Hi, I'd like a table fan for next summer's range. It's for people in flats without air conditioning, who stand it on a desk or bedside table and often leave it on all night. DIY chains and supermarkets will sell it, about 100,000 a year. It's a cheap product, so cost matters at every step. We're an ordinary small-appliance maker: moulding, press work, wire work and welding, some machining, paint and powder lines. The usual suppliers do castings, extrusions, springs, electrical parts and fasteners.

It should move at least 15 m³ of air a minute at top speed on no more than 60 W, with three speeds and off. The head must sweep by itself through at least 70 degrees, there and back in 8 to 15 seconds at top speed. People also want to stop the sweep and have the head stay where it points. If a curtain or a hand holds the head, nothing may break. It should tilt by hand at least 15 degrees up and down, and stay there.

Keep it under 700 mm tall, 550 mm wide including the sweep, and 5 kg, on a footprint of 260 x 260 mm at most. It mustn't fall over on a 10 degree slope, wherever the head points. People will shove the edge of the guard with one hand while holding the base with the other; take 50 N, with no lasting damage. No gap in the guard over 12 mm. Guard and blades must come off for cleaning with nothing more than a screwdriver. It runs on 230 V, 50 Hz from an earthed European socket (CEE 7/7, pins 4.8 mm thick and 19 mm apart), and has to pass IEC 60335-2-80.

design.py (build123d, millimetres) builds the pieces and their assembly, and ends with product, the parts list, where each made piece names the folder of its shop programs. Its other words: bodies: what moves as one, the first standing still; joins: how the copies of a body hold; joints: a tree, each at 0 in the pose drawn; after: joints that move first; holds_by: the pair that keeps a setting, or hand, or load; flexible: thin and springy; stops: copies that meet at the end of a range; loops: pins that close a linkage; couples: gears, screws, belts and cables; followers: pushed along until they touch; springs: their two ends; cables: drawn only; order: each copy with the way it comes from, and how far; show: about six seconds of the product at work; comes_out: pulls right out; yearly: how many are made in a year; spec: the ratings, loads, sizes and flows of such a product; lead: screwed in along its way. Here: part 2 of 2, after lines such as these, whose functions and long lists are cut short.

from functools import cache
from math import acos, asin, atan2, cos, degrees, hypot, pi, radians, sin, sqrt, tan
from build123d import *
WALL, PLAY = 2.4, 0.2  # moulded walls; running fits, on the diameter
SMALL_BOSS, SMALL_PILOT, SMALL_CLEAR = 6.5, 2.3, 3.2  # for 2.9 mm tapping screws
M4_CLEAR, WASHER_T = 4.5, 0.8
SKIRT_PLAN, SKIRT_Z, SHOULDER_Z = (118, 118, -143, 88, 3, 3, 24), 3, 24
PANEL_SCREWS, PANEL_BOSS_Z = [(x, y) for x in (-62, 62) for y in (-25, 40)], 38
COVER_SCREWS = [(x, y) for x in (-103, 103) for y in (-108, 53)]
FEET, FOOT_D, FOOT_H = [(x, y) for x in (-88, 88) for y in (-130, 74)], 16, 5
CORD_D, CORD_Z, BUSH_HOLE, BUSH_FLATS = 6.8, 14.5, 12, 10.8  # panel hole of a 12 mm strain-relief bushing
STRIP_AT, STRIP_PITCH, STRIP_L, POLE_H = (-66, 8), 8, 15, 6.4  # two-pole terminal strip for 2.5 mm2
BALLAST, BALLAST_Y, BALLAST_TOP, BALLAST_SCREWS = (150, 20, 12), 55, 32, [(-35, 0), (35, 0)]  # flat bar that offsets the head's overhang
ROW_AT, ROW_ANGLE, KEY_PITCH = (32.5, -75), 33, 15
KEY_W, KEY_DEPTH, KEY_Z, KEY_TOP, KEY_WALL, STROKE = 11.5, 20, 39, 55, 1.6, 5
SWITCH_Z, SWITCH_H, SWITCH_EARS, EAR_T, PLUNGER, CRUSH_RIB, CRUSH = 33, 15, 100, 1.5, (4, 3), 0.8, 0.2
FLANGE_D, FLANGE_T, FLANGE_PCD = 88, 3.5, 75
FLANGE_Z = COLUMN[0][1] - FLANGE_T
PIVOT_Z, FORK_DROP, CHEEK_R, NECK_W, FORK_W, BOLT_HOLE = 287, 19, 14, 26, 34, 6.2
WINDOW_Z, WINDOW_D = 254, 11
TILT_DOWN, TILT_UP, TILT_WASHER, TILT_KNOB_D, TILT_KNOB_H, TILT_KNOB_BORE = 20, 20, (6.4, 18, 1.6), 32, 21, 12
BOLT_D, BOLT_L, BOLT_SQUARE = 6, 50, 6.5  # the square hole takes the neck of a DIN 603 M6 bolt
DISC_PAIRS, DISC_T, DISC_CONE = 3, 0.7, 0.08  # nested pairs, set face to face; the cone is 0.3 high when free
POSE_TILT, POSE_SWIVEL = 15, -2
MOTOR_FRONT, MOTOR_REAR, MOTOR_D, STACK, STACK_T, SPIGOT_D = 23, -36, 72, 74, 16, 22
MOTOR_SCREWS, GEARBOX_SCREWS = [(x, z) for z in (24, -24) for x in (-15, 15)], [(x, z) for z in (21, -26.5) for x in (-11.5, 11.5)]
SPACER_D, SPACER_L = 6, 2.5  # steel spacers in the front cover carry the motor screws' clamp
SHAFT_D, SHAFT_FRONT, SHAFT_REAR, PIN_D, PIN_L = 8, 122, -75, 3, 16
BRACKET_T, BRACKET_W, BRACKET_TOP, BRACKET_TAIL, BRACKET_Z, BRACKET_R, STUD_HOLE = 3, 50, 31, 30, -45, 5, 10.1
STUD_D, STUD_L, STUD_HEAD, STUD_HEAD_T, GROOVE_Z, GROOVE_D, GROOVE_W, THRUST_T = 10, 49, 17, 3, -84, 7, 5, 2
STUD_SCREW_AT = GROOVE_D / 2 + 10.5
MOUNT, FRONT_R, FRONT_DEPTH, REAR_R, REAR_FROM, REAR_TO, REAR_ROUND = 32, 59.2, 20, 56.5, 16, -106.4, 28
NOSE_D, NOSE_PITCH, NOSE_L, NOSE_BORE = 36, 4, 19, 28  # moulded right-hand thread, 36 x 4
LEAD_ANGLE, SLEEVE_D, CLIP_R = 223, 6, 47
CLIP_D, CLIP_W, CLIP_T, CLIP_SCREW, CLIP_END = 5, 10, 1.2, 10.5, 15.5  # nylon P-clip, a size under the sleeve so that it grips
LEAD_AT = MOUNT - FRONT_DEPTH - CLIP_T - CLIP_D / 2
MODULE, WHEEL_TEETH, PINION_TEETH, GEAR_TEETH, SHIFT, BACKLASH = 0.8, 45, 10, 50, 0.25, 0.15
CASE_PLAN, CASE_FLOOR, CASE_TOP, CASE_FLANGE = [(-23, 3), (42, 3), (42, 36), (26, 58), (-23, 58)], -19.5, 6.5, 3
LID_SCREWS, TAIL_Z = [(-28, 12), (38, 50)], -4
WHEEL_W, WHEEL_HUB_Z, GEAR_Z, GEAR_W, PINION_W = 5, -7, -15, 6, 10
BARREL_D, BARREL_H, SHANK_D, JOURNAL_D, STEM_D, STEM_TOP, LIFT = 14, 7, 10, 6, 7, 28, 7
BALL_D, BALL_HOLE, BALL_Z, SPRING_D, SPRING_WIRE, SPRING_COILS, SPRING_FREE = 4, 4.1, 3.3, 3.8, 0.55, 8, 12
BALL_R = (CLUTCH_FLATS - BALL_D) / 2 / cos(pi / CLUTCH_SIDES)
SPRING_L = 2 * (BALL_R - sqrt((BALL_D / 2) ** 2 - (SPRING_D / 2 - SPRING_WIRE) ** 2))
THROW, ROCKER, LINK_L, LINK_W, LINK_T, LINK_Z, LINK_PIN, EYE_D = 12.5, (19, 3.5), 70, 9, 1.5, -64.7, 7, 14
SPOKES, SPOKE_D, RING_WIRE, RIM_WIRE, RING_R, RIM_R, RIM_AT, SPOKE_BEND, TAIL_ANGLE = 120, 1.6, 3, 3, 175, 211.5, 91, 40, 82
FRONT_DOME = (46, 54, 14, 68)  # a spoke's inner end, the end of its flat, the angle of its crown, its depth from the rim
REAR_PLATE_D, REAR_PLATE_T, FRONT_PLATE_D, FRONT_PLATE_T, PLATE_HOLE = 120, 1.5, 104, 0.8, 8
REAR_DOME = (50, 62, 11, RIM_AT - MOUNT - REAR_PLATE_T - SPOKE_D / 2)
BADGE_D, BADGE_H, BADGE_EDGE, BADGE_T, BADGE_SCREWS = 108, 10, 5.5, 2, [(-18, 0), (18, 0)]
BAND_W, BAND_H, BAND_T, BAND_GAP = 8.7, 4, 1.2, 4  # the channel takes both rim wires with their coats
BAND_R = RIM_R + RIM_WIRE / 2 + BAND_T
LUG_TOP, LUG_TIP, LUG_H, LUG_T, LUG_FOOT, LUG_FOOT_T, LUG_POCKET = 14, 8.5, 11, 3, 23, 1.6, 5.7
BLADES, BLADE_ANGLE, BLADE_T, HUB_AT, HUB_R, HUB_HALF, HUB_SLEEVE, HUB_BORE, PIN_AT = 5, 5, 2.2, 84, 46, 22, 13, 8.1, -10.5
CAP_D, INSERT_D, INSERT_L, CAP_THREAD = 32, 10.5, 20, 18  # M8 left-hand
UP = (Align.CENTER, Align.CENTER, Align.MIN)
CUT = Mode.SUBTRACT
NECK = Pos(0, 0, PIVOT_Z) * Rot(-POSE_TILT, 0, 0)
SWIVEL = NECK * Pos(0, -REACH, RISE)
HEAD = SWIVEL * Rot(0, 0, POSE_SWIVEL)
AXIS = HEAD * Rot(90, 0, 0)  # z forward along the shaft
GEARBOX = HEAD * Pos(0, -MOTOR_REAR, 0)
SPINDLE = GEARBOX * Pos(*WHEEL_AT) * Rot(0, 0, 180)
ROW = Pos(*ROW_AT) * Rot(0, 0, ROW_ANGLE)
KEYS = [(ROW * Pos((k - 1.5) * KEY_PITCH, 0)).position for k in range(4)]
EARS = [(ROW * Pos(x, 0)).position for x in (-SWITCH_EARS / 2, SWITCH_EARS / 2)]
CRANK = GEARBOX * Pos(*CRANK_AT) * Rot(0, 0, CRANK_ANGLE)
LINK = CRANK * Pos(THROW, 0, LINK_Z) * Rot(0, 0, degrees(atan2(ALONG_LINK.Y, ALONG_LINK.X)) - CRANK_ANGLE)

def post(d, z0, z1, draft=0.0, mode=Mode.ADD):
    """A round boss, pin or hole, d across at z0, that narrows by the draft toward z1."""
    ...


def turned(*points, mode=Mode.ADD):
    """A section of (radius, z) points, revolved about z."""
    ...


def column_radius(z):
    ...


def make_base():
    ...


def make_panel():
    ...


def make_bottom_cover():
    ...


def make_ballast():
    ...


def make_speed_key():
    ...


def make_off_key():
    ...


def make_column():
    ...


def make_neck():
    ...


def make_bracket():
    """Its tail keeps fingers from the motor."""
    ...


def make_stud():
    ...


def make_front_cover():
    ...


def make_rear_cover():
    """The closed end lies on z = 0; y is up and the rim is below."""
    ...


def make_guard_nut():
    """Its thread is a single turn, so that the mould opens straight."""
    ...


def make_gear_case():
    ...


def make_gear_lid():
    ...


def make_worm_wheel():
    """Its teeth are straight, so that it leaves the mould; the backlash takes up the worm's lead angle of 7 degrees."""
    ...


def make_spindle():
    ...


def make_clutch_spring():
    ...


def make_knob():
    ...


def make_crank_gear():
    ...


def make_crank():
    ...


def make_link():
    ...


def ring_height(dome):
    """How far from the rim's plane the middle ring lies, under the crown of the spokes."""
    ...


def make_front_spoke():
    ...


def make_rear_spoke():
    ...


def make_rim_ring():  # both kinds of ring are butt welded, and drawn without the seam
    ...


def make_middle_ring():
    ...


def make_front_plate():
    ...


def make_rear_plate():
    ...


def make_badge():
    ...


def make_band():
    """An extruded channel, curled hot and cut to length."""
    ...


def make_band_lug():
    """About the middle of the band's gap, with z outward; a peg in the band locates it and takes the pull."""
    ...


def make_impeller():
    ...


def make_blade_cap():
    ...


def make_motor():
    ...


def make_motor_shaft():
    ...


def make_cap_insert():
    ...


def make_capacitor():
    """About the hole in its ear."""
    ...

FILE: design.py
def make_switch():
    with BuildPart() as body:
        with Locations((0, 0, SWITCH_Z - SWITCH_H)):
            Box(4 * KEY_PITCH + 4, 16, SWITCH_H, align=UP)
        with BuildSketch(Plane.XY.offset(SWITCH_Z)):
            SlotCenterToCenter(SWITCH_EARS, 9)
            with GridLocations(SWITCH_EARS, 1, 2, 1):
                Circle(SMALL_CLEAR / 2, mode=CUT)
        extrude(amount=-EAR_T)
        with Locations((0, 0, SWITCH_Z - 2 * STROKE - 2)), GridLocations(KEY_PITCH, 1, 4, 1):
            Box(PLUNGER[0] + 0.1, PLUNGER[1] + 0.1, SWITCH_H, align=UP, mode=CUT)
        with Locations((0, 10, SWITCH_Z - SWITCH_H + 3)), GridLocations(KEY_PITCH, 1, 4, 1):  # solder tags: live, and three speeds
            Box(4, 6, 0.6)
    return body.part

def make_plunger():
    with BuildPart() as plunger:
        with Locations((0, 0, SWITCH_Z - STROKE - 2)):
            Box(*PLUNGER, KEY_TOP - KEY_WALL - SWITCH_Z + STROKE + 2, align=UP)
    return plunger.part


def make_terminal_strip():
    with BuildPart() as strip:
        Box(STRIP_L - 2, 5, 2.5, align=UP)
        with GridLocations(STRIP_PITCH, 1, 2, 1):
            Box(STRIP_L - STRIP_PITCH, 16.5, POLE_H, align=UP)
            with Locations((0, -4.2), (0, 4.2)):
                post(6, 0, 13)
                post(4.2, 13, 11, mode=CUT)
        post(2.7, 0, 13, mode=CUT)
    return strip.part


def make_bushing():
    with BuildPart() as bushing:
        turned((CORD_D / 2, 6), (6.8, 6), (7.5, 5.3), (7.5, 0), (BUSH_HOLE / 2 - 0.1, 0), (BUSH_HOLE / 2 - 0.1, -2.7), (BUSH_HOLE / 2 + 0.5, -2.7), (BUSH_HOLE / 2 - 0.9, -9.5), (CORD_D / 2, -9.5))
        with Locations((0, BUSH_FLATS - 0.1, -5), (0, 0.1 - BUSH_FLATS, -5)):
            Box(20, BUSH_FLATS, 10, mode=CUT)
        with Locations((0, 0, -5)):
            Box(20, 0.3, 10, mode=CUT)
    return bushing.part


def make_grommet():
    with BuildPart() as grommet:
        turned((SLEEVE_D / 2, 2), (7, 2), (8, 1), (8, 0), (WINDOW_D / 2, 0), (WINDOW_D / 2, -4), (7, -4), (6, -6), (SLEEVE_D / 2, -6))
    return grommet.part


def make_lead_clip():
    """The lead runs along y; the lower leg lies on z = 0."""
    with BuildPart() as clip:
        with BuildSketch(Plane.XZ):
            Rectangle(CLIP_END, 2 * CLIP_T, align=Align.MIN)
            with Locations((0, CLIP_T + CLIP_D / 2)):
                Circle(CLIP_T + CLIP_D / 2)
                Circle(CLIP_D / 2, mode=CUT)
        extrude(amount=CLIP_W / 2, both=True)
        fillet(clip.edges().filter_by(Axis.Z).group_by(Axis.X)[-1], 4)
        with Locations((CLIP_SCREW, 0)):
            post(4.4, 0, 2 * CLIP_T, mode=CUT)
    return clip.part


def make_plug():  # CEE 7/7
    with BuildPart() as plug:
        turned((0, 0), (18.4, 0), (18.4, 17.5), (19.75, 17.5), (19.75, 21.5), (9, 38), (6.4, 38), (4.4, 62), (0, 62))
        with GridLocations(19, 1, 2, 1):
            post(4.8, 0, -19)
    return plug.part


def make_foot():
    with BuildPart() as foot:
        post(FOOT_D, 0, -FOOT_H, 14)
    return foot.part


@cache
def make_screw(d, length, tapping=True):
    head, high = (0.95 * d, 0.83 * d) if tapping else (d if d > 3 else 2.8, 0.78 * d)
    with BuildPart() as screw:
        tip = [(0.1 * d, -length), (d / 2, 0.8 * d - length)] if tapping else [(0.38 * d, -length), (d / 2, 0.12 * d - length)]
        turned((0, -length), *tip, (d / 2, 0), (head, 0), (head, 0.5 * high), (0.65 * head, high), (0, high))
        with Locations((0, 0, high)):
            for angle in (0, 90):
                Box(d, 0.2 * d, high, rotation=(0, 0, angle), mode=CUT)
    return screw.part


@cache
def make_washer(bore, d, thickness):
    with BuildPart() as washer:
        post(d, 0, thickness)
        post(bore, 0, thickness, mode=CUT)
    return washer.part


def make_band_nut():
    with BuildPart() as nut:
        Box(5.5, 5.5, 2.4, align=UP)
        post(3, 0, 2.4, mode=CUT)
    return nut.part


def make_tilt_bolt():
    with BuildPart() as bolt:
        with Locations((0, 0, -7.4)):
            Sphere(10.9)
        split(bisect_by=Plane.XY)
        with Locations((0, 0, -2)):
            Box(BOLT_D, BOLT_D, 4)
        post(BOLT_D, -4, -BOLT_L)
        chamfer(bolt.edges().group_by(Axis.Z)[0], 0.6)
    return bolt.part


def make_tilt_knob():
    with BuildPart() as knob:
        with BuildSketch(Plane.XY.offset(TILT_KNOB_H)) as star:
            Circle(TILT_KNOB_D / 2)
            with PolarLocations(18, 7):
                Circle(4.8, mode=CUT)
            fillet(star.vertices(), 2)
        extrude(amount=-11)
        fillet(knob.edges().group_by(Axis.Z)[-1], 1.5)
        post(12, 0, TILT_KNOB_H - 1)
        post(BOLT_D, 0, TILT_KNOB_BORE, mode=CUT)
    return knob.part


def make_disc_spring():  # drawn pressed from its free height of 1
    with BuildPart() as disc:
        turned((6.25, 0), (6.25, DISC_T), (3.1, DISC_T + DISC_CONE), (3.1, DISC_CONE))
    return disc.part


def make_cross_pin():
    with BuildPart() as pin:
        post(PIN_D, 0, PIN_L)
        chamfer(pin.edges().filter_by(GeomType.CIRCLE), 0.3)
    return pin.part


def make_ball():
    with BuildPart() as ball:
        Sphere(BALL_D / 2)
    return ball.part


FLIP = Rot(180, 0, 0)
RIM = AXIS * Pos(0, 0, RIM_AT)
FRONT_PLATE = RIM * Pos(0, 0, FRONT_DOME[3] - SPOKE_D / 2 - FRONT_PLATE_T)
REAR_COVER = AXIS * Pos(0, 0, REAR_TO) * Rot(0, 180, 0)
CAPACITOR = GEARBOX * Pos(*LID_SCREWS[0], CASE_TOP + WALL) * Rot(0, 0, 60)
STRIP = Pos(*STRIP_AT, SWITCH_Z) * FLIP
BOLT, CLAMP = Pos(0, 0, PIVOT_Z) * Rot(0, 90, 0), FORK_W / 2 + TILT_WASHER[2]
PAIR_H = 2 * DISC_T + DISC_CONE
DISCS = [BOLT * Pos(0, 0, CLAMP + (k + 0.5) * PAIR_H) * Rot(180 * k, 0, 0) * Pos(0, 0, z - PAIR_H / 2) for k in range(DISC_PAIRS) for z in ((0, DISC_T), (DISC_T, 0))[k % 2]]
TILT_KNOB = BOLT * Pos(0, 0, CLAMP + DISC_PAIRS * PAIR_H)
WELLS = [AXIS * Pos(x, y, MOTOR_FRONT + BRACKET_T) for x, y in MOTOR_SCREWS]
CLIP = AXIS * Rot(0, 0, LEAD_ANGLE) * Pos(CLIP_R, 0, MOUNT - FRONT_DEPTH) * Rot(0, 0, -90) * FLIP
CLIP_WASHER = CLIP * Pos(CLIP_SCREW, 0, 2 * CLIP_T)
LUG = RIM * Pos(0, -BAND_R) * Rot(90, 0, 0)
BAND_SCREW = LUG * Pos(0, 0, LUG_H / 2) * Rot(0, 90, 0)
ROCKER_PIN = SWIVEL * Pos(*ROCKER, LINK_Z + LINK_T + PLAY)
PLUG_Y = 250  # the cord is 1.5 m long, and drawn short

if __name__ == "__main__":
    front_spoke, rear_spoke, rim_ring, middle_ring = make_front_spoke(), make_rear_spoke(), make_rim_ring(), make_middle_ring()
    speed_key, plunger, foot, ball, band_lug = make_speed_key(), make_plunger(), make_foot(), make_ball(), make_band_lug()
    assembly = Compound(children=[
        Location() * make_base(),  # Base-1
        Location() * make_panel(),  # Panel-1
        Location() * make_column(),  # Column-1
        Location() * make_bottom_cover(),  # Bottom cover-1
        *[Pos(x, y, FOOT_H) * foot for x, y in FEET],  # Foot
        *[Pos(x, y, PANEL_BOSS_Z - 2) * FLIP * make_screw(2.9, 8) for x, y in PANEL_SCREWS],  # Panel screw
        *[Pos(0, 0, FLANGE_Z) * at * FLIP * make_screw(3.5, 13) for at in PolarLocations(FLANGE_PCD / 2, 4, 45)],  # Column screw
        *[Pos(x, y, FOOT_H) * FLIP * make_screw(3.5, 13) for x, y in COVER_SCREWS],  # Cover screw
        ROW * make_switch(),  # Key switch-1
        *[Pos(at) * Rot(0, 0, ROW_ANGLE) * plunger for at in KEYS],  # Switch plunger
        *[Pos(at) * Pos(0, 0, SWITCH_Z - EAR_T) * FLIP * make_screw(2.9, 9.5) for at in EARS],  # Switch screw
        Pos(KEYS[0]) * make_off_key(),  # Off key-1
        *[Pos(at) * speed_key for at in KEYS[1:]],  # Speed key
        STRIP * make_terminal_strip(),  # Terminal strip-1
        STRIP * Pos(0, 0, POLE_H) * make_screw(2.2, 13),  # Strip screw-1
        Pos(0, BALLAST_Y, BALLAST_TOP) * FLIP * make_ballast(),  # Ballast-1
        *[Pos(x, BALLAST_Y + y, BALLAST_TOP - BALLAST[2]) * FLIP * make_screw(3.5, 19) for x, y in BALLAST_SCREWS],  # Ballast screw
        Pos(0, SKIRT_PLAN[3] - 0.1, CORD_Z) * Rot(-90, 0, 0) * make_bushing(),  # Cord bushing-1
        Pos(0, PLUG_Y, 19.75) * Rot(90, 0, 0) * make_plug(),  # Plug-1
        Pos(0, -column_radius(WINDOW_Z), WINDOW_Z) * Rot(90, 0, 0) * make_grommet(),  # Lead grommet-1
        NECK * make_neck(),  # Neck-1
        BOLT * Pos(0, 0, -FORK_W / 2) * FLIP * make_tilt_bolt(),  # Tilt bolt-1
        BOLT * Pos(0, 0, FORK_W / 2) * make_washer(*TILT_WASHER),  # Tilt washer-1
        *[at * make_disc_spring() for at in DISCS],  # Disc spring
        TILT_KNOB * make_tilt_knob(),  # Tilt knob-1

        SWIVEL * Pos(-STUD_SCREW_AT, 0, GROOVE_Z) * Rot(0, -90, 0) * make_screw(4, 10, False),  # Stud screw-1
        SWIVEL * Pos(0, 0, BRACKET_Z - THRUST_T) * make_washer(10.5, 20, THRUST_T),  # Thrust washer-1
        HEAD * make_bracket(),  # Motor bracket-1
        HEAD * Pos(0, 0, BRACKET_Z + BRACKET_T) * make_stud(),  # Swivel stud-1
        AXIS * make_motor(),  # Motor-1
        AXIS * make_motor_shaft(),  # Motor shaft-1
        AXIS * Pos(-PIN_L / 2, 0, HUB_AT + PIN_AT) * Rot(0, 90, 0) * make_cross_pin(),  # Cross pin-1
        AXIS * Pos(0, 0, MOUNT) * make_front_cover(),  # Front cover-1
        *[at * make_washer(4.3, SPACER_D, SPACER_L) for at in WELLS],  # Motor spacer
        *[at * Pos(0, 0, SPACER_L) * make_screw(4, 10, False) for at in WELLS],  # Motor screw
        CLIP * make_lead_clip(),  # Lead clip-1
        CLIP_WASHER * Pos(0, 0, WASHER_T) * make_screw(3.5, 13),  # Clip screw-1
        REAR_COVER * make_rear_cover(),  # Rear cover-1
        REAR_COVER * Pos(0, TAIL_Z) * make_screw(3.5, 9.5),  # Rear screw-1
        GEARBOX * make_gear_case(),  # Gear case-1
        *[AXIS * Pos(x, y, MOTOR_REAR - CASE_FLANGE + 0.01 * abs(y - CASE_TOP)) * FLIP * make_screw(4, 8, False) for x, y in GEARBOX_SCREWS],  # Case screw
        GEARBOX * make_gear_lid(),  # Gear lid-1
        CAPACITOR * make_capacitor(),  # Capacitor-1
        *[GEARBOX * Pos(x, y, CASE_TOP + WALL + ear) * make_screw(3.5, 13) for (x, y), ear in zip(LID_SCREWS, (2.5, 0))],  # Lid screw
        SPINDLE * make_worm_wheel(),  # Worm wheel-1
        SPINDLE * make_spindle(),  # Clutch spindle-1
        *[SPINDLE * Pos(x, 0, BALL_Z) * ball for x in (BALL_R, -BALL_R)],  # Clutch ball
        SPINDLE * Pos(-SPRING_L / 2, 0, BALL_Z) * Rot(0, 90, 0) * make_clutch_spring(),  # Clutch spring-1
        SPINDLE * make_knob(),  # Sweep knob-1
        SPINDLE * Pos(0, 0, STEM_TOP + WALL) * make_screw(2.9, 9.5),  # Knob screw-1
        CRANK * make_crank(),  # Crank-1
        CRANK * make_crank_gear(),  # Crank gear-1
        LINK * make_link(),  # Link-1
        *[at * make_washer(3.7, 11, WASHER_T) for at in (CRANK * Pos(0, 0, GEAR_Z + GEAR_W), LINK * FLIP, ROCKER_PIN, CLIP_WASHER)],  # Washer
        *[at * Pos(0, 0, WASHER_T) * make_screw(3.5, 8) for at in (CRANK * Pos(0, 0, GEAR_Z + GEAR_W), LINK * FLIP, ROCKER_PIN)],  # Linkage screw
        AXIS * Pos(0, 0, MOUNT) * make_rear_plate(),  # Rear plate-1
        *[RIM * Pos(0, 0, z) * rim_ring for z in (-RIM_WIRE / 2, RIM_WIRE / 2)],  # Rim ring
        *[RIM * Pos(0, 0, z) * middle_ring for z in (-ring_height(REAR_DOME), ring_height(FRONT_DOME))],  # Middle ring
        *[RIM * at * FLIP * rear_spoke for at in PolarLocations(0, SPOKES)],  # Rear spoke
        *[RIM * at * front_spoke for at in PolarLocations(0, SPOKES)],  # Front spoke
        FRONT_PLATE * make_front_plate(),  # Front plate-1
        FRONT_PLATE * Pos(0, 0, FRONT_PLATE_T) * make_badge(),  # Badge-1
        *[FRONT_PLATE * Pos(x, y) * FLIP * make_screw(2.9, 6.5) for x, y in BADGE_SCREWS],  # Badge screw
        AXIS * Pos(0, 0, MOUNT + REAR_PLATE_T) * make_guard_nut(),  # Guard nut-1
        AXIS * Pos(0, 0, HUB_AT) * make_impeller(),  # Impeller-1
        AXIS * Pos(0, 0, HUB_AT + HUB_HALF) * make_blade_cap(),  # Blade cap-1
        AXIS * Pos(0, 0, HUB_AT + HUB_HALF) * make_cap_insert(),  # Cap insert-1
        RIM * make_band(),  # Rim band-1
        *[LUG * at * band_lug for at in PolarLocations(0, 2)],  # Band lug
        BAND_SCREW * Pos(0, 0, -BAND_GAP / 2 - LUG_T) * FLIP * make_screw(3, 20, False),  # Band screw-1
        BAND_SCREW * Pos(0, 0, BAND_GAP / 2 + LUG_T) * make_band_nut(),  # Band nut-1
    ])


def at(frame, x=0.0, y=0.0, z=0.0):
    return list((frame * Pos(x, y, z)).position)


def way(frame, x=0.0, y=0.0, z=0.0):
    return list((frame * Pos(x, y, z)).position - frame.position)


def copies(name, count):
    return [f"{name}-{k + 1}" for k in range(count)]


def put(names, direction, travel):
    return {"put": [names] if isinstance(names, str) else names, "from": direction, "travel": travel}


def made(name, material, finish, **more):
    return {name: {"folder": name.lower().replace(" ", "_"), "material": material, "finish": finish, **more}}


def thread(male, d, pitch, z0, z1, x=0.0, y=0.0, **hand):
    return {"male": male, "d": d, "pitch": pitch, "from": [x, y, z0], "to": [x, y, z1], **hand}


def cable(d, colour, *through):
    return {"d": d, "finish": colour, "through": [list(point) for point in through]}


WHITE, RED, POWDER = "#f2f2f0 plastic", "#d81414 plastic", "white paint"
MOTOR = "table fan motor 230 V 50 W, 1300 rpm, three speeds, capacitor run, with 135 C thermal fuse, earthed frame and sleeved five-core lead, 8 mm worm shaft with left-hand thread"
SWITCH = "piano key switch 250 V 1 A, four interlocked keys with return springs"
ABOVE, BELOW, FORWARD, BACK, HEAD_UP, HEAD_DOWN = [0, 0, 1], [0, 0, -1], way(AXIS, z=1), way(AXIS, z=-1), way(HEAD, z=1), way(HEAD, z=-1)
REAR_GUARD = ["Rear plate-1", "Middle ring-1", "Rim ring-1"]
FRONT_GUARD = ["Front plate-1", "Middle ring-2", "Rim ring-2"]
LEAD = AXIS * Rot(0, 0, LEAD_ANGLE) * Pos(0, 0, LEAD_AT)
TAGS = [ROW * Pos((k - 1.5) * KEY_PITCH, 12, SWITCH_Z - SWITCH_H + 3) for k in range(4)]
POLES = [(-STRIP_PITCH / 2, "blue plastic"), (STRIP_PITCH / 2, "green plastic")]
CORD_END, SLEEVE_END = [0, SKIRT_PLAN[3] - 12, CORD_Z], [0, 0, FLANGE_Z + 5]

product = {
    "name": "Oscillating table fan",
    "yearly": 100000,
    "pieces": {
        **made("Base", "ABS V0", WHITE), **made("Panel", "ABS V0", RED), **made("Column", "ABS V0", WHITE), **made("Bottom cover", "ABS V0", WHITE),
        **made("Off key", "ABS", WHITE), **made("Speed key", "ABS", WHITE), **made("Neck", "PA6-GF30", WHITE), **made("Ballast", "mild steel S235", "blackened steel"),
        **made("Motor bracket", "structural steel S355", "zinc steel"), **made("Swivel stud", "cold-heading steel C10C", "zinc steel"),
        **made("Front cover", "PA6-GF30 V0", WHITE), **made("Rear cover", "PP V0", WHITE), **made("Guard nut", "PP", WHITE),
        **made("Gear case", "PA6-GF30", "grey plastic"), **made("Gear lid", "acetal (POM)", "grey plastic"), **made("Worm wheel", "acetal (POM)", "ivory plastic"),
        **made("Clutch spindle", "PA6", "ivory plastic"), **made("Clutch spring", "spring steel", "steel"), **made("Sweep knob", "ABS", WHITE),
        **made("Crank", "acetal (POM)", WHITE), **made("Crank gear", "acetal (POM)", "ivory plastic"), **made("Link", "steel DC01", "zinc steel"),
        **made("Rear plate", "steel DC01", POWDER), **made("Front plate", "steel DC01", POWDER),
        **made("Rear spoke", "structural steel S355", POWDER), **made("Front spoke", "structural steel S355", POWDER),
        **made("Rim ring", "mild steel S235", POWDER), **made("Middle ring", "mild steel S235", POWDER),
        **made("Badge", "ABS", "#b4b7b9 paint"), **made("Rim band", "PVC", WHITE, flexible=True), **made("Band lug", "PVC", WHITE),
        **made("Impeller", "ABS", RED), **made("Blade cap", "ABS", RED),
        "Cap insert": {"bought": "knurled blind mould-in insert M8 left-hand, 10.5 x 20", "material": "brass", "finish": "brass", "grams": 8, "threads": [thread(False, SHAFT_D, 1.25, 0, CAP_THREAD, left=True)]},
        "Motor": {"bought": MOTOR, "material": "steel shells with copper", "finish": "zinc steel", "grams": 1150,
                  "threads": [thread(False, 4, 0.7, MOTOR_FRONT, MOTOR_FRONT - 8, x, y) for x, y in MOTOR_SCREWS]
                  + [thread(False, 4, 0.7, MOTOR_REAR, MOTOR_REAR + 8, x, y) for x, y in GEARBOX_SCREWS]},
        "Motor shaft": {"bought": MOTOR, "material": "steel", "finish": "steel", "grams": 72, "threads": [thread(True, SHAFT_D, 1.25, HUB_AT + HUB_HALF - 3, SHAFT_FRONT, left=True)]},
        "Capacitor": {"bought": "motor run film capacitor 1.5 uF 450 V with one ear", "material": "abs filled with film and resin", "finish": "black plastic", "grams": 20},
        "Key switch": {"bought": SWITCH, "material": "pa6 with brass contacts", "finish": "black plastic", "grams": 25},
        "Switch plunger": {"bought": SWITCH, "material": "acetal", "finish": "ivory plastic", "grams": 0.5},
        "Terminal strip": {"bought": "terminal strip, 2 poles, 2.5 mm2, 450 V, 24 A", "material": "pa6 with brass tubes", "finish": "white plastic", "grams": 4.5},
        "Cord bushing": {"bought": "snap-in nylon strain relief grommet for 6.8 mm cord", "material": "pa6", "finish": "white plastic", "grams": 1.4},
        "Lead grommet": {"bought": "rubber cable grip grommet for 6 mm sleeve", "material": "rubber", "finish": "dark grey rubber", "grams": 0.8},
        "Stud screw": {"bought": "blunt thread-forming screw for plastics 4 x 10", "material": "steel", "finish": "zinc steel", "grams": 1.8, "threads": [thread(True, 4, -1.4, 0, -10)]},
        "Plug": {"bought": "moulded earthed mains plug 250 V 10 A on a three-core cord", "material": "pvc", "finish": "white plastic", "grams": 140},
        "Lead clip": {"bought": "nylon P-clip 5 mm, 10 wide, M4, black", "material": "pa6", "finish": "black plastic", "grams": 0.6, "flexible": True},
        "Motor spacer": {"bought": "steel spacer for M4, 4.3 x 6 x 2.5", "material": "steel", "finish": "zinc steel", "grams": 0.3},
        "Washer": {"bought": "large washer ISO7093 M3.5, 11 x 0.8", "material": "steel", "finish": "zinc steel", "grams": 0.5},
        "Band nut": {"bought": "square nut DIN 557 M3", "material": "steel", "finish": "zinc steel", "grams": 0.4, "threads": [thread(False, 3, 0.5, 0, 2.4)]},
        "Tilt bolt": {"bought": "carriage bolt M6 x 50, DIN 603, threaded to the neck", "material": "steel", "finish": "zinc steel", "grams": 12, "threads": [thread(True, BOLT_D, 1, -5, -BOLT_L)]},
        "Tilt knob": {"bought": "star knob 32, M6 threaded bush, DIN 6336", "material": "pa6 with a steel bush", "finish": WHITE, "grams": 11, "threads": [thread(False, BOLT_D, 1, 0, TILT_KNOB_BORE)]},
        "Tilt washer": {"bought": "large washer ISO7093 M6, 18 x 1.6", "material": "steel", "finish": "zinc steel", "grams": 2.8},
        "Disc spring": {"bought": "disc spring DIN 2093 A, 12.5 x 6.2 x 0.7, 660 N", "material": "spring steel 51CrV4", "finish": "blackened steel", "grams": 0.5},
        # the motor screws and case screws are bought with a thread-locking patch
        **{name: {"bought": size} for name, size in {
            "Foot": "FOOT 16x5", "Panel screw": "TAPPING 2.9x8", "Column screw": "TAPPING 3.5x13", "Cover screw": "TAPPING 3.5x13", "Switch screw": "TAPPING 2.9x9.5",
            "Strip screw": "TAPPING 2.2x13", "Ballast screw": "TAPPING 3.5x19", "Clip screw": "TAPPING 3.5x13",
            "Thrust washer": "NYLON M10", "Cross pin": "ISO2338 3x16", "Motor screw": "ISO7045 M4x10", "Rear screw": "TAPPING 3.5x9.5", "Case screw": "ISO7045 M4x8",
            "Lid screw": "TAPPING 3.5x13", "Clutch ball": "BALL 4", "Knob screw": "TAPPING 2.9x9.5", "Linkage screw": "TAPPING 3.5x8",
            "Badge screw": "TAPPING 2.9x6.5", "Band screw": "ISO7045 M3x20"}.items()},
    },
    "bodies": {
        "stand": ["Base-1"],
        "tilt knob": ["Tilt knob-1"],
        "neck": ["Neck-1", "Stud screw-1", "Washer-3", "Linkage screw-3"],
        "head": ["Motor-1", "Motor bracket-1", "Swivel stud-1", "Thrust washer-1", "Front cover-1", *copies("Motor screw", 4), "Rear cover-1", "Rear screw-1",
                 *copies("Motor spacer", 4), "Lead clip-1", "Washer-4", "Clip screw-1", *copies("Band lug", 2),
                 "Gear case-1", *copies("Case screw", 4), "Gear lid-1", *copies("Lid screw", 2), "Capacitor-1", "Guard nut-1", *REAR_GUARD, *FRONT_GUARD,
                 *copies("Rear spoke", SPOKES), *copies("Front spoke", SPOKES), "Badge-1", *copies("Badge screw", 2), "Rim band-1", "Band screw-1", "Band nut-1"],
        "rotor": ["Motor shaft-1", "Cross pin-1", "Impeller-1", "Blade cap-1", "Cap insert-1"],
        "wheel": ["Worm wheel-1"],
        "spindle": ["Clutch spindle-1", "Sweep knob-1", "Knob screw-1", "Clutch spring-1"],
        "ball 1": ["Clutch ball-1"], "ball 2": ["Clutch ball-2"],
        "crank": ["Crank-1", "Crank gear-1", "Washer-1", "Washer-2", "Linkage screw-1", "Linkage screw-2"],
        "link": ["Link-1"],
        **{f"key {k}": [f"Switch plunger-{k + 1}", f"Speed key-{k}" if k else "Off key-1"] for k in range(4)},
    },
    "joins": [
        *[[part, spoke, "weld"] for spoke in copies("Rear spoke", SPOKES) for part in REAR_GUARD],  # resistance welds, in both guards
        *[[part, spoke, "weld"] for spoke in copies("Front spoke", SPOKES) for part in FRONT_GUARD],
        ["Swivel stud-1", "Motor bracket-1", "weld"],  # projection weld under the head
        *[[lug, "Rim band-1", "weld"] for lug in copies("Band lug", 2)],  # ultrasonic
        ["Blade cap-1", "Cap insert-1", "overmould"], ["Tilt bolt-1", "Column-1", "press"],
        ["Rim band-1", "Rim ring-1", "clamp"], ["Rim band-1", "Rim ring-2", "clamp"], ["Cross pin-1", "Motor shaft-1", "press"], ["Cord bushing-1", "Base-1", "snap"], ["Lead grommet-1", "Column-1", "snap"],
        *[[foot, "Bottom cover-1", "glue"] for foot in copies("Foot", 4)],  # self-adhesive
        *[[key, plunger, "press"] for key, plunger in zip(["Off key-1", *copies("Speed key", 3)], copies("Switch plunger", 4))],
    ],
    "joints": [
        # the knob squeezes the cheeks onto the neck with 1300 N, which holds 6 N m; the disc springs give 0.7 mm to follow creep, and half a turn back frees the tilt
        {"name": "tilt lock", "type": "screw", "on": "stand", "moves": "tilt knob", "at": at(TILT_KNOB), "axis": [1, 0, 0], "pitch": 1, "range": [0, 360 * (BOLT_L - FORK_W / 2 - CLAMP - DISC_PAIRS * PAIR_H + 0.5)], "comes_out": True,
         "holds_by": ["Tilt knob-1", f"Disc spring-{len(DISCS)}"]},
        {"name": "tilt", "type": "hinge", "on": "stand", "moves": "neck", "at": at(NECK), "axis": [1, 0, 0], "range": [POSE_TILT - TILT_UP, POSE_TILT + TILT_DOWN],
         "after": {"tilt lock": 180}, "holds_by": ["Column-1", "Neck-1"]},
        # crank and link keep the sweep to 40 degrees each way
        {"name": "sweep", "type": "hinge", "on": "neck", "moves": "head", "at": at(HEAD, z=GROOVE_Z + 15), "axis": HEAD_UP},
        {"name": "spin", "type": "hinge", "on": "head", "moves": "rotor", "at": at(AXIS), "axis": BACK},
        {"name": "wheel", "type": "hinge", "on": "head", "moves": "wheel", "at": at(SPINDLE), "axis": HEAD_UP},
        # the spindle turns with the wheel only while the balls lie in its corners; lifted or overloaded, it stands still
        {"name": "knob", "type": "slide", "on": "wheel", "moves": "spindle", "at": at(SPINDLE), "axis": HEAD_UP, "range": [0, LIFT], "holds_by": ["Clutch ball-1", "Gear lid-1"]},
        *[{"name": f"ball {k}", "type": "slide", "on": "spindle", "moves": f"ball {k}", "at": at(SPINDLE, side * BALL_R, 0, BALL_Z), "axis": way(SPINDLE, side), "range": [-1, 0]} for k, side in ((1, 1), (2, -1))],
        {"name": "crank", "type": "hinge", "on": "head", "moves": "crank", "at": at(CRANK, z=CASE_FLOOR), "axis": HEAD_UP},
        {"name": "link", "type": "hinge", "on": "crank", "moves": "link", "at": at(LINK, z=LINK_T / 2), "axis": HEAD_UP},
        # inside the switch, a speed key latches until another key frees it, and the off key springs straight back
        *[{"name": f"key {k}", "type": "slide", "on": "stand", "moves": f"key {k}", "at": at(Pos(KEYS[k]), z=SWITCH_Z), "axis": BELOW, "range": [0, STROKE],
           "holds_by": [f"Switch plunger-{k + 1}", "Key switch-1"]} for k in range(4)],
    ],
    "stops": [{"joint": "tilt", "at": end, "between": ["Neck-1", "Column-1"]} for end in (POSE_TILT - TILT_UP, POSE_TILT + TILT_DOWN)]
    + [{"joint": "knob", "at": 0, "between": ["Clutch spindle-1", "Worm wheel-1"]}, {"joint": "knob", "at": LIFT, "between": ["Clutch spindle-1", "Gear lid-1"]}],
    "loops": [{"between": ["link", "neck"], "at": at(LINK, LINK_L, 0, LINK_T / 2), "axis": HEAD_UP}],
    # the gears are greased; the crank follows the wheel through the clutch, so only while the knob is down
    "couples": [{"follows": "wheel", "drive": "spin", "ratio": 1 / WHEEL_TEETH, "between": ["Worm wheel-1", "Motor shaft-1"]},
                {"follows": "crank", "drive": "wheel", "ratio": -PINION_TEETH / GEAR_TEETH, "between": ["Crank gear-1", "Clutch spindle-1"]}],
    "followers": [{"joint": f"ball {k}", "between": [f"Clutch ball-{k}", "Worm wheel-1", "Gear lid-1"], "toward": 1} for k in (1, 2)],
    "springs": [{"copy": "Clutch spring-1", "from": ["ball 2", at(SPINDLE, -SPRING_L / 2, 0, BALL_Z)], "to": ["ball 1", at(SPINDLE, SPRING_L / 2, 0, BALL_Z)]}],

    "cables": [
        cable(CORD_D, "white plastic", ("stand", [0, PLUG_Y - 62, 19.75], [0, -1, 0]), ("stand", [0, SKIRT_PLAN[3] + 8, CORD_Z], [0, -1, 0]), ("stand", CORD_END, [0, -1, 0])),
        # the motor's lead: three taps, neutral and the frame's earth in one sleeve
        cable(SLEEVE_D, "white plastic", ("stand", SLEEVE_END, ABOVE), ("stand", [0, 6, WINDOW_Z - 22], ABOVE), ("stand", [0, -12, WINDOW_Z], [0, -1, 0]), ("stand", [0, -24, WINDOW_Z], [0, -1, 0]),
              ("stand", [-26, -20, WINDOW_Z + 4], [-0.6, 1, 0.3]), ("neck", at(NECK, -42, 8, 5), way(NECK, -0.3, 0, 1)),  # the loop lies behind the swivel, clear of the guard
              *[("head", at(LEAD, r), way(LEAD, -1)) for r in (REAR_R + 6, CLIP_R, MOTOR_D / 2)]),
        cable(2, "brown plastic", ("stand", CORD_END, [0, -1, 0]), ("stand", [-25, -10, CORD_Z]), ("stand", at(TAGS[0]), way(ROW, 0, -1))),  # live, to the switch
        *[cable(2, colour, ("stand", at(tag), way(ROW, 0, 1)), ("stand", [0, -4, 22]), ("stand", SLEEVE_END, ABOVE))  # the three speed taps
          for tag, colour in zip(TAGS[1:], ("red plastic", "orange plastic", "grey plastic"))],
        *[cable(2, colour, ("stand", CORD_END, [0, -1, 0]), ("stand", [-25, 62, CORD_Z]), ("stand", [-56, 40, CORD_Z]), ("stand", at(STRIP, x, -8, 3.4), [0, -1, 0])) for x, colour in POLES],  # neutral and earth, to the strip
        *[cable(2, colour, ("stand", at(STRIP, x, 8, 3.4), [0, -1, 0]), ("stand", [-48, -12, 20]), ("stand", [-8, 0, 21]), ("stand", SLEEVE_END, ABOVE)) for x, colour in POLES],  # and on to the motor
        *[cable(1.8, "black plastic", ("head", at(CAPACITOR, x, 13, 7.5), way(CAPACITOR, 0, 1)), ("head", at(GEARBOX, -37, x * 0.6, 22)), ("head", at(GEARBOX, -26, 0, 8 + x / 5), FORWARD)) for x in (15, 34)],
    ],
    "order": [
        {"put": ["Base-1"]}, put("Panel-1", ABOVE, 20), put(copies("Panel screw", 4), BELOW, 45), put("Column-1", BELOW, 310), put(copies("Column screw", 4), BELOW, 45),
        put(["Key switch-1", *copies("Switch plunger", 4)], BELOW, 60), put(copies("Switch screw", 2), BELOW, 45), put(["Off key-1", *copies("Speed key", 3)], ABOVE, 20),
        put("Terminal strip-1", BELOW, 40), put("Strip screw-1", BELOW, 45), put("Ballast-1", BELOW, 40), put(copies("Ballast screw", 2), BELOW, 45),
        put("Cord bushing-1", [0, 1, 0], 15), put("Plug-1", [0, 1, 0], 10),
        put("Lead grommet-1", [0, -1, 0], 10), put("Neck-1", ABOVE, 40), put("Tilt bolt-1", [-1, 0, 0], 60),
        put("Tilt washer-1", [1, 0, 0], 25), *[put(disc, [1, 0, 0], 25) for disc in copies("Disc spring", len(DISCS))], put("Tilt knob-1", [1, 0, 0], 25),
        put("Link-1", HEAD_UP, 25), put("Washer-3", HEAD_UP, 25), put("Linkage screw-3", HEAD_UP, 30), put("Thrust washer-1", HEAD_UP, 10),
        {"group": "motor", "steps": [
            {"group": "bracket", "steps": [{"put": ["Motor bracket-1"]}, put("Swivel stud-1", HEAD_UP, 120)]},
            {"group": "case", "steps": [{"put": ["Gear case-1"]}, put("Crank-1", HEAD_DOWN, 30), put("Crank gear-1", HEAD_UP, 45), put("Washer-1", HEAD_UP, 45), put("Linkage screw-1", HEAD_UP, 50)]},
            {"group": "clutch", "steps": [{"put": ["Clutch spindle-1"]}, put("Clutch spring-1", way(SPINDLE, 1), 15), put("Clutch ball-1", way(SPINDLE, 1), 10), put("Clutch ball-2", way(SPINDLE, -1), 10)]},
            {"put": ["Motor-1", "Motor shaft-1"]}, put("Cross pin-1", way(AXIS, 1), 50), put("@bracket", FORWARD, 140), put("Front cover-1", FORWARD, 120),
            put(copies("Motor spacer", 4), FORWARD, 110), put(copies("Motor screw", 4), FORWARD, 110), put("Lead clip-1", way(LEAD, 1), 30), put("Washer-4", way(LEAD, 1), 30), put("Clip screw-1", BACK, 110),
            put("@case", BACK, 45), put("Worm wheel-1", HEAD_UP, 70), put("@clutch", HEAD_UP, 95), put("Gear lid-1", HEAD_UP, 60), put(copies("Case screw", 2), BACK, 80),
            {"put": copies("Case screw", 4)[2:], "path": [way(HEAD, y=10), way(HEAD, z=-50)]},
            put("Capacitor-1", HEAD_UP, 55), put(copies("Lid screw", 2), HEAD_UP, 70)]},
        put("@motor", HEAD_UP, 55), put("Stud screw-1", way(NECK, -1), 60), put("Washer-2", HEAD_DOWN, 10), put("Linkage screw-2", HEAD_DOWN, 15),
        put("Rear cover-1", BACK, 130), put("Rear screw-1", BACK, 15), put("Sweep knob-1", HEAD_UP, 45), put("Knob screw-1", HEAD_UP, 55),
        put("Bottom cover-1", BELOW, 15), put(copies("Cover screw", 4), BELOW, 20), put(copies("Foot", 4), BELOW, 10),  # once the motor's lead is down the column and wired
        # each guard is laid up in a jig, welded and then coated; the badge goes on after coating
        {"group": "rear guard", "steps": [{"put": ["Rear plate-1"]}, put(copies("Rear spoke", SPOKES), FORWARD, 10), put("Middle ring-1", FORWARD, 60), put("Rim ring-1", BACK, 70)]},
        {"group": "front guard", "steps": [{"put": ["Front plate-1"]}, put(copies("Front spoke", SPOKES), FORWARD, 75), put("Middle ring-2", BACK, 60), put("Rim ring-2", FORWARD, 80),
                                           put("Badge-1", FORWARD, 10), put(copies("Badge screw", 2), BACK, 80)]},
        {"group": "cap", "steps": [{"put": ["Cap insert-1"]}, put("Blade cap-1", FORWARD, 25)]},
        {"group": "band", "steps": [{"put": ["Rim band-1"]}, put(copies("Band lug", 2), HEAD_DOWN, 10)]},
        put("@rear guard", FORWARD, 100), {"put": ["Guard nut-1"], "path": [way(AXIS, z=3 * NOSE_PITCH), way(AXIS, z=85)], "lead": NOSE_PITCH, "at": at(AXIS)},
        put("Impeller-1", FORWARD, 70), put("@cap", FORWARD, 20), put("@front guard", FORWARD, 50),
        put("@band", FORWARD, 90), put("Band nut-1", way(AXIS, 1), 25), put("Band screw-1", way(AXIS, -1), 35),
    ],
    "show": [{"move": {"key 3": STROKE}, "seconds": 0.4}, {"move": {"spin": 360 * WHEEL_TEETH * GEAR_TEETH / PINION_TEETH}, "seconds": 4, "steady": True},
             {"move": {"knob": LIFT}, "seconds": 0.4}, {"move": {"key 0": STROKE, "key 3": 0}, "seconds": 0.3}, {"move": {"key 0": 0}, "seconds": 0.2},
             {"move": {"tilt lock": 180}, "seconds": 0.3}, {"move": {"tilt": POSE_TILT + TILT_DOWN}, "seconds": 0.8}, {"move": {"tilt lock": 0}, "seconds": 0.3}],
    "spec": {"volts": 230, "watts": 50, "size": [430, None, 617],
             "loads": [{"joint": "crank", "newton_metres": 0.8},  # the ball clutch slips at 0.5 N m greased, and at this torque dry
                       {"on": "Rim band-1", "newtons": 50, "way": BACK, "at": at(RIM, y=BAND_R)}]},  # a hand pushes the guard while the other holds the base
}
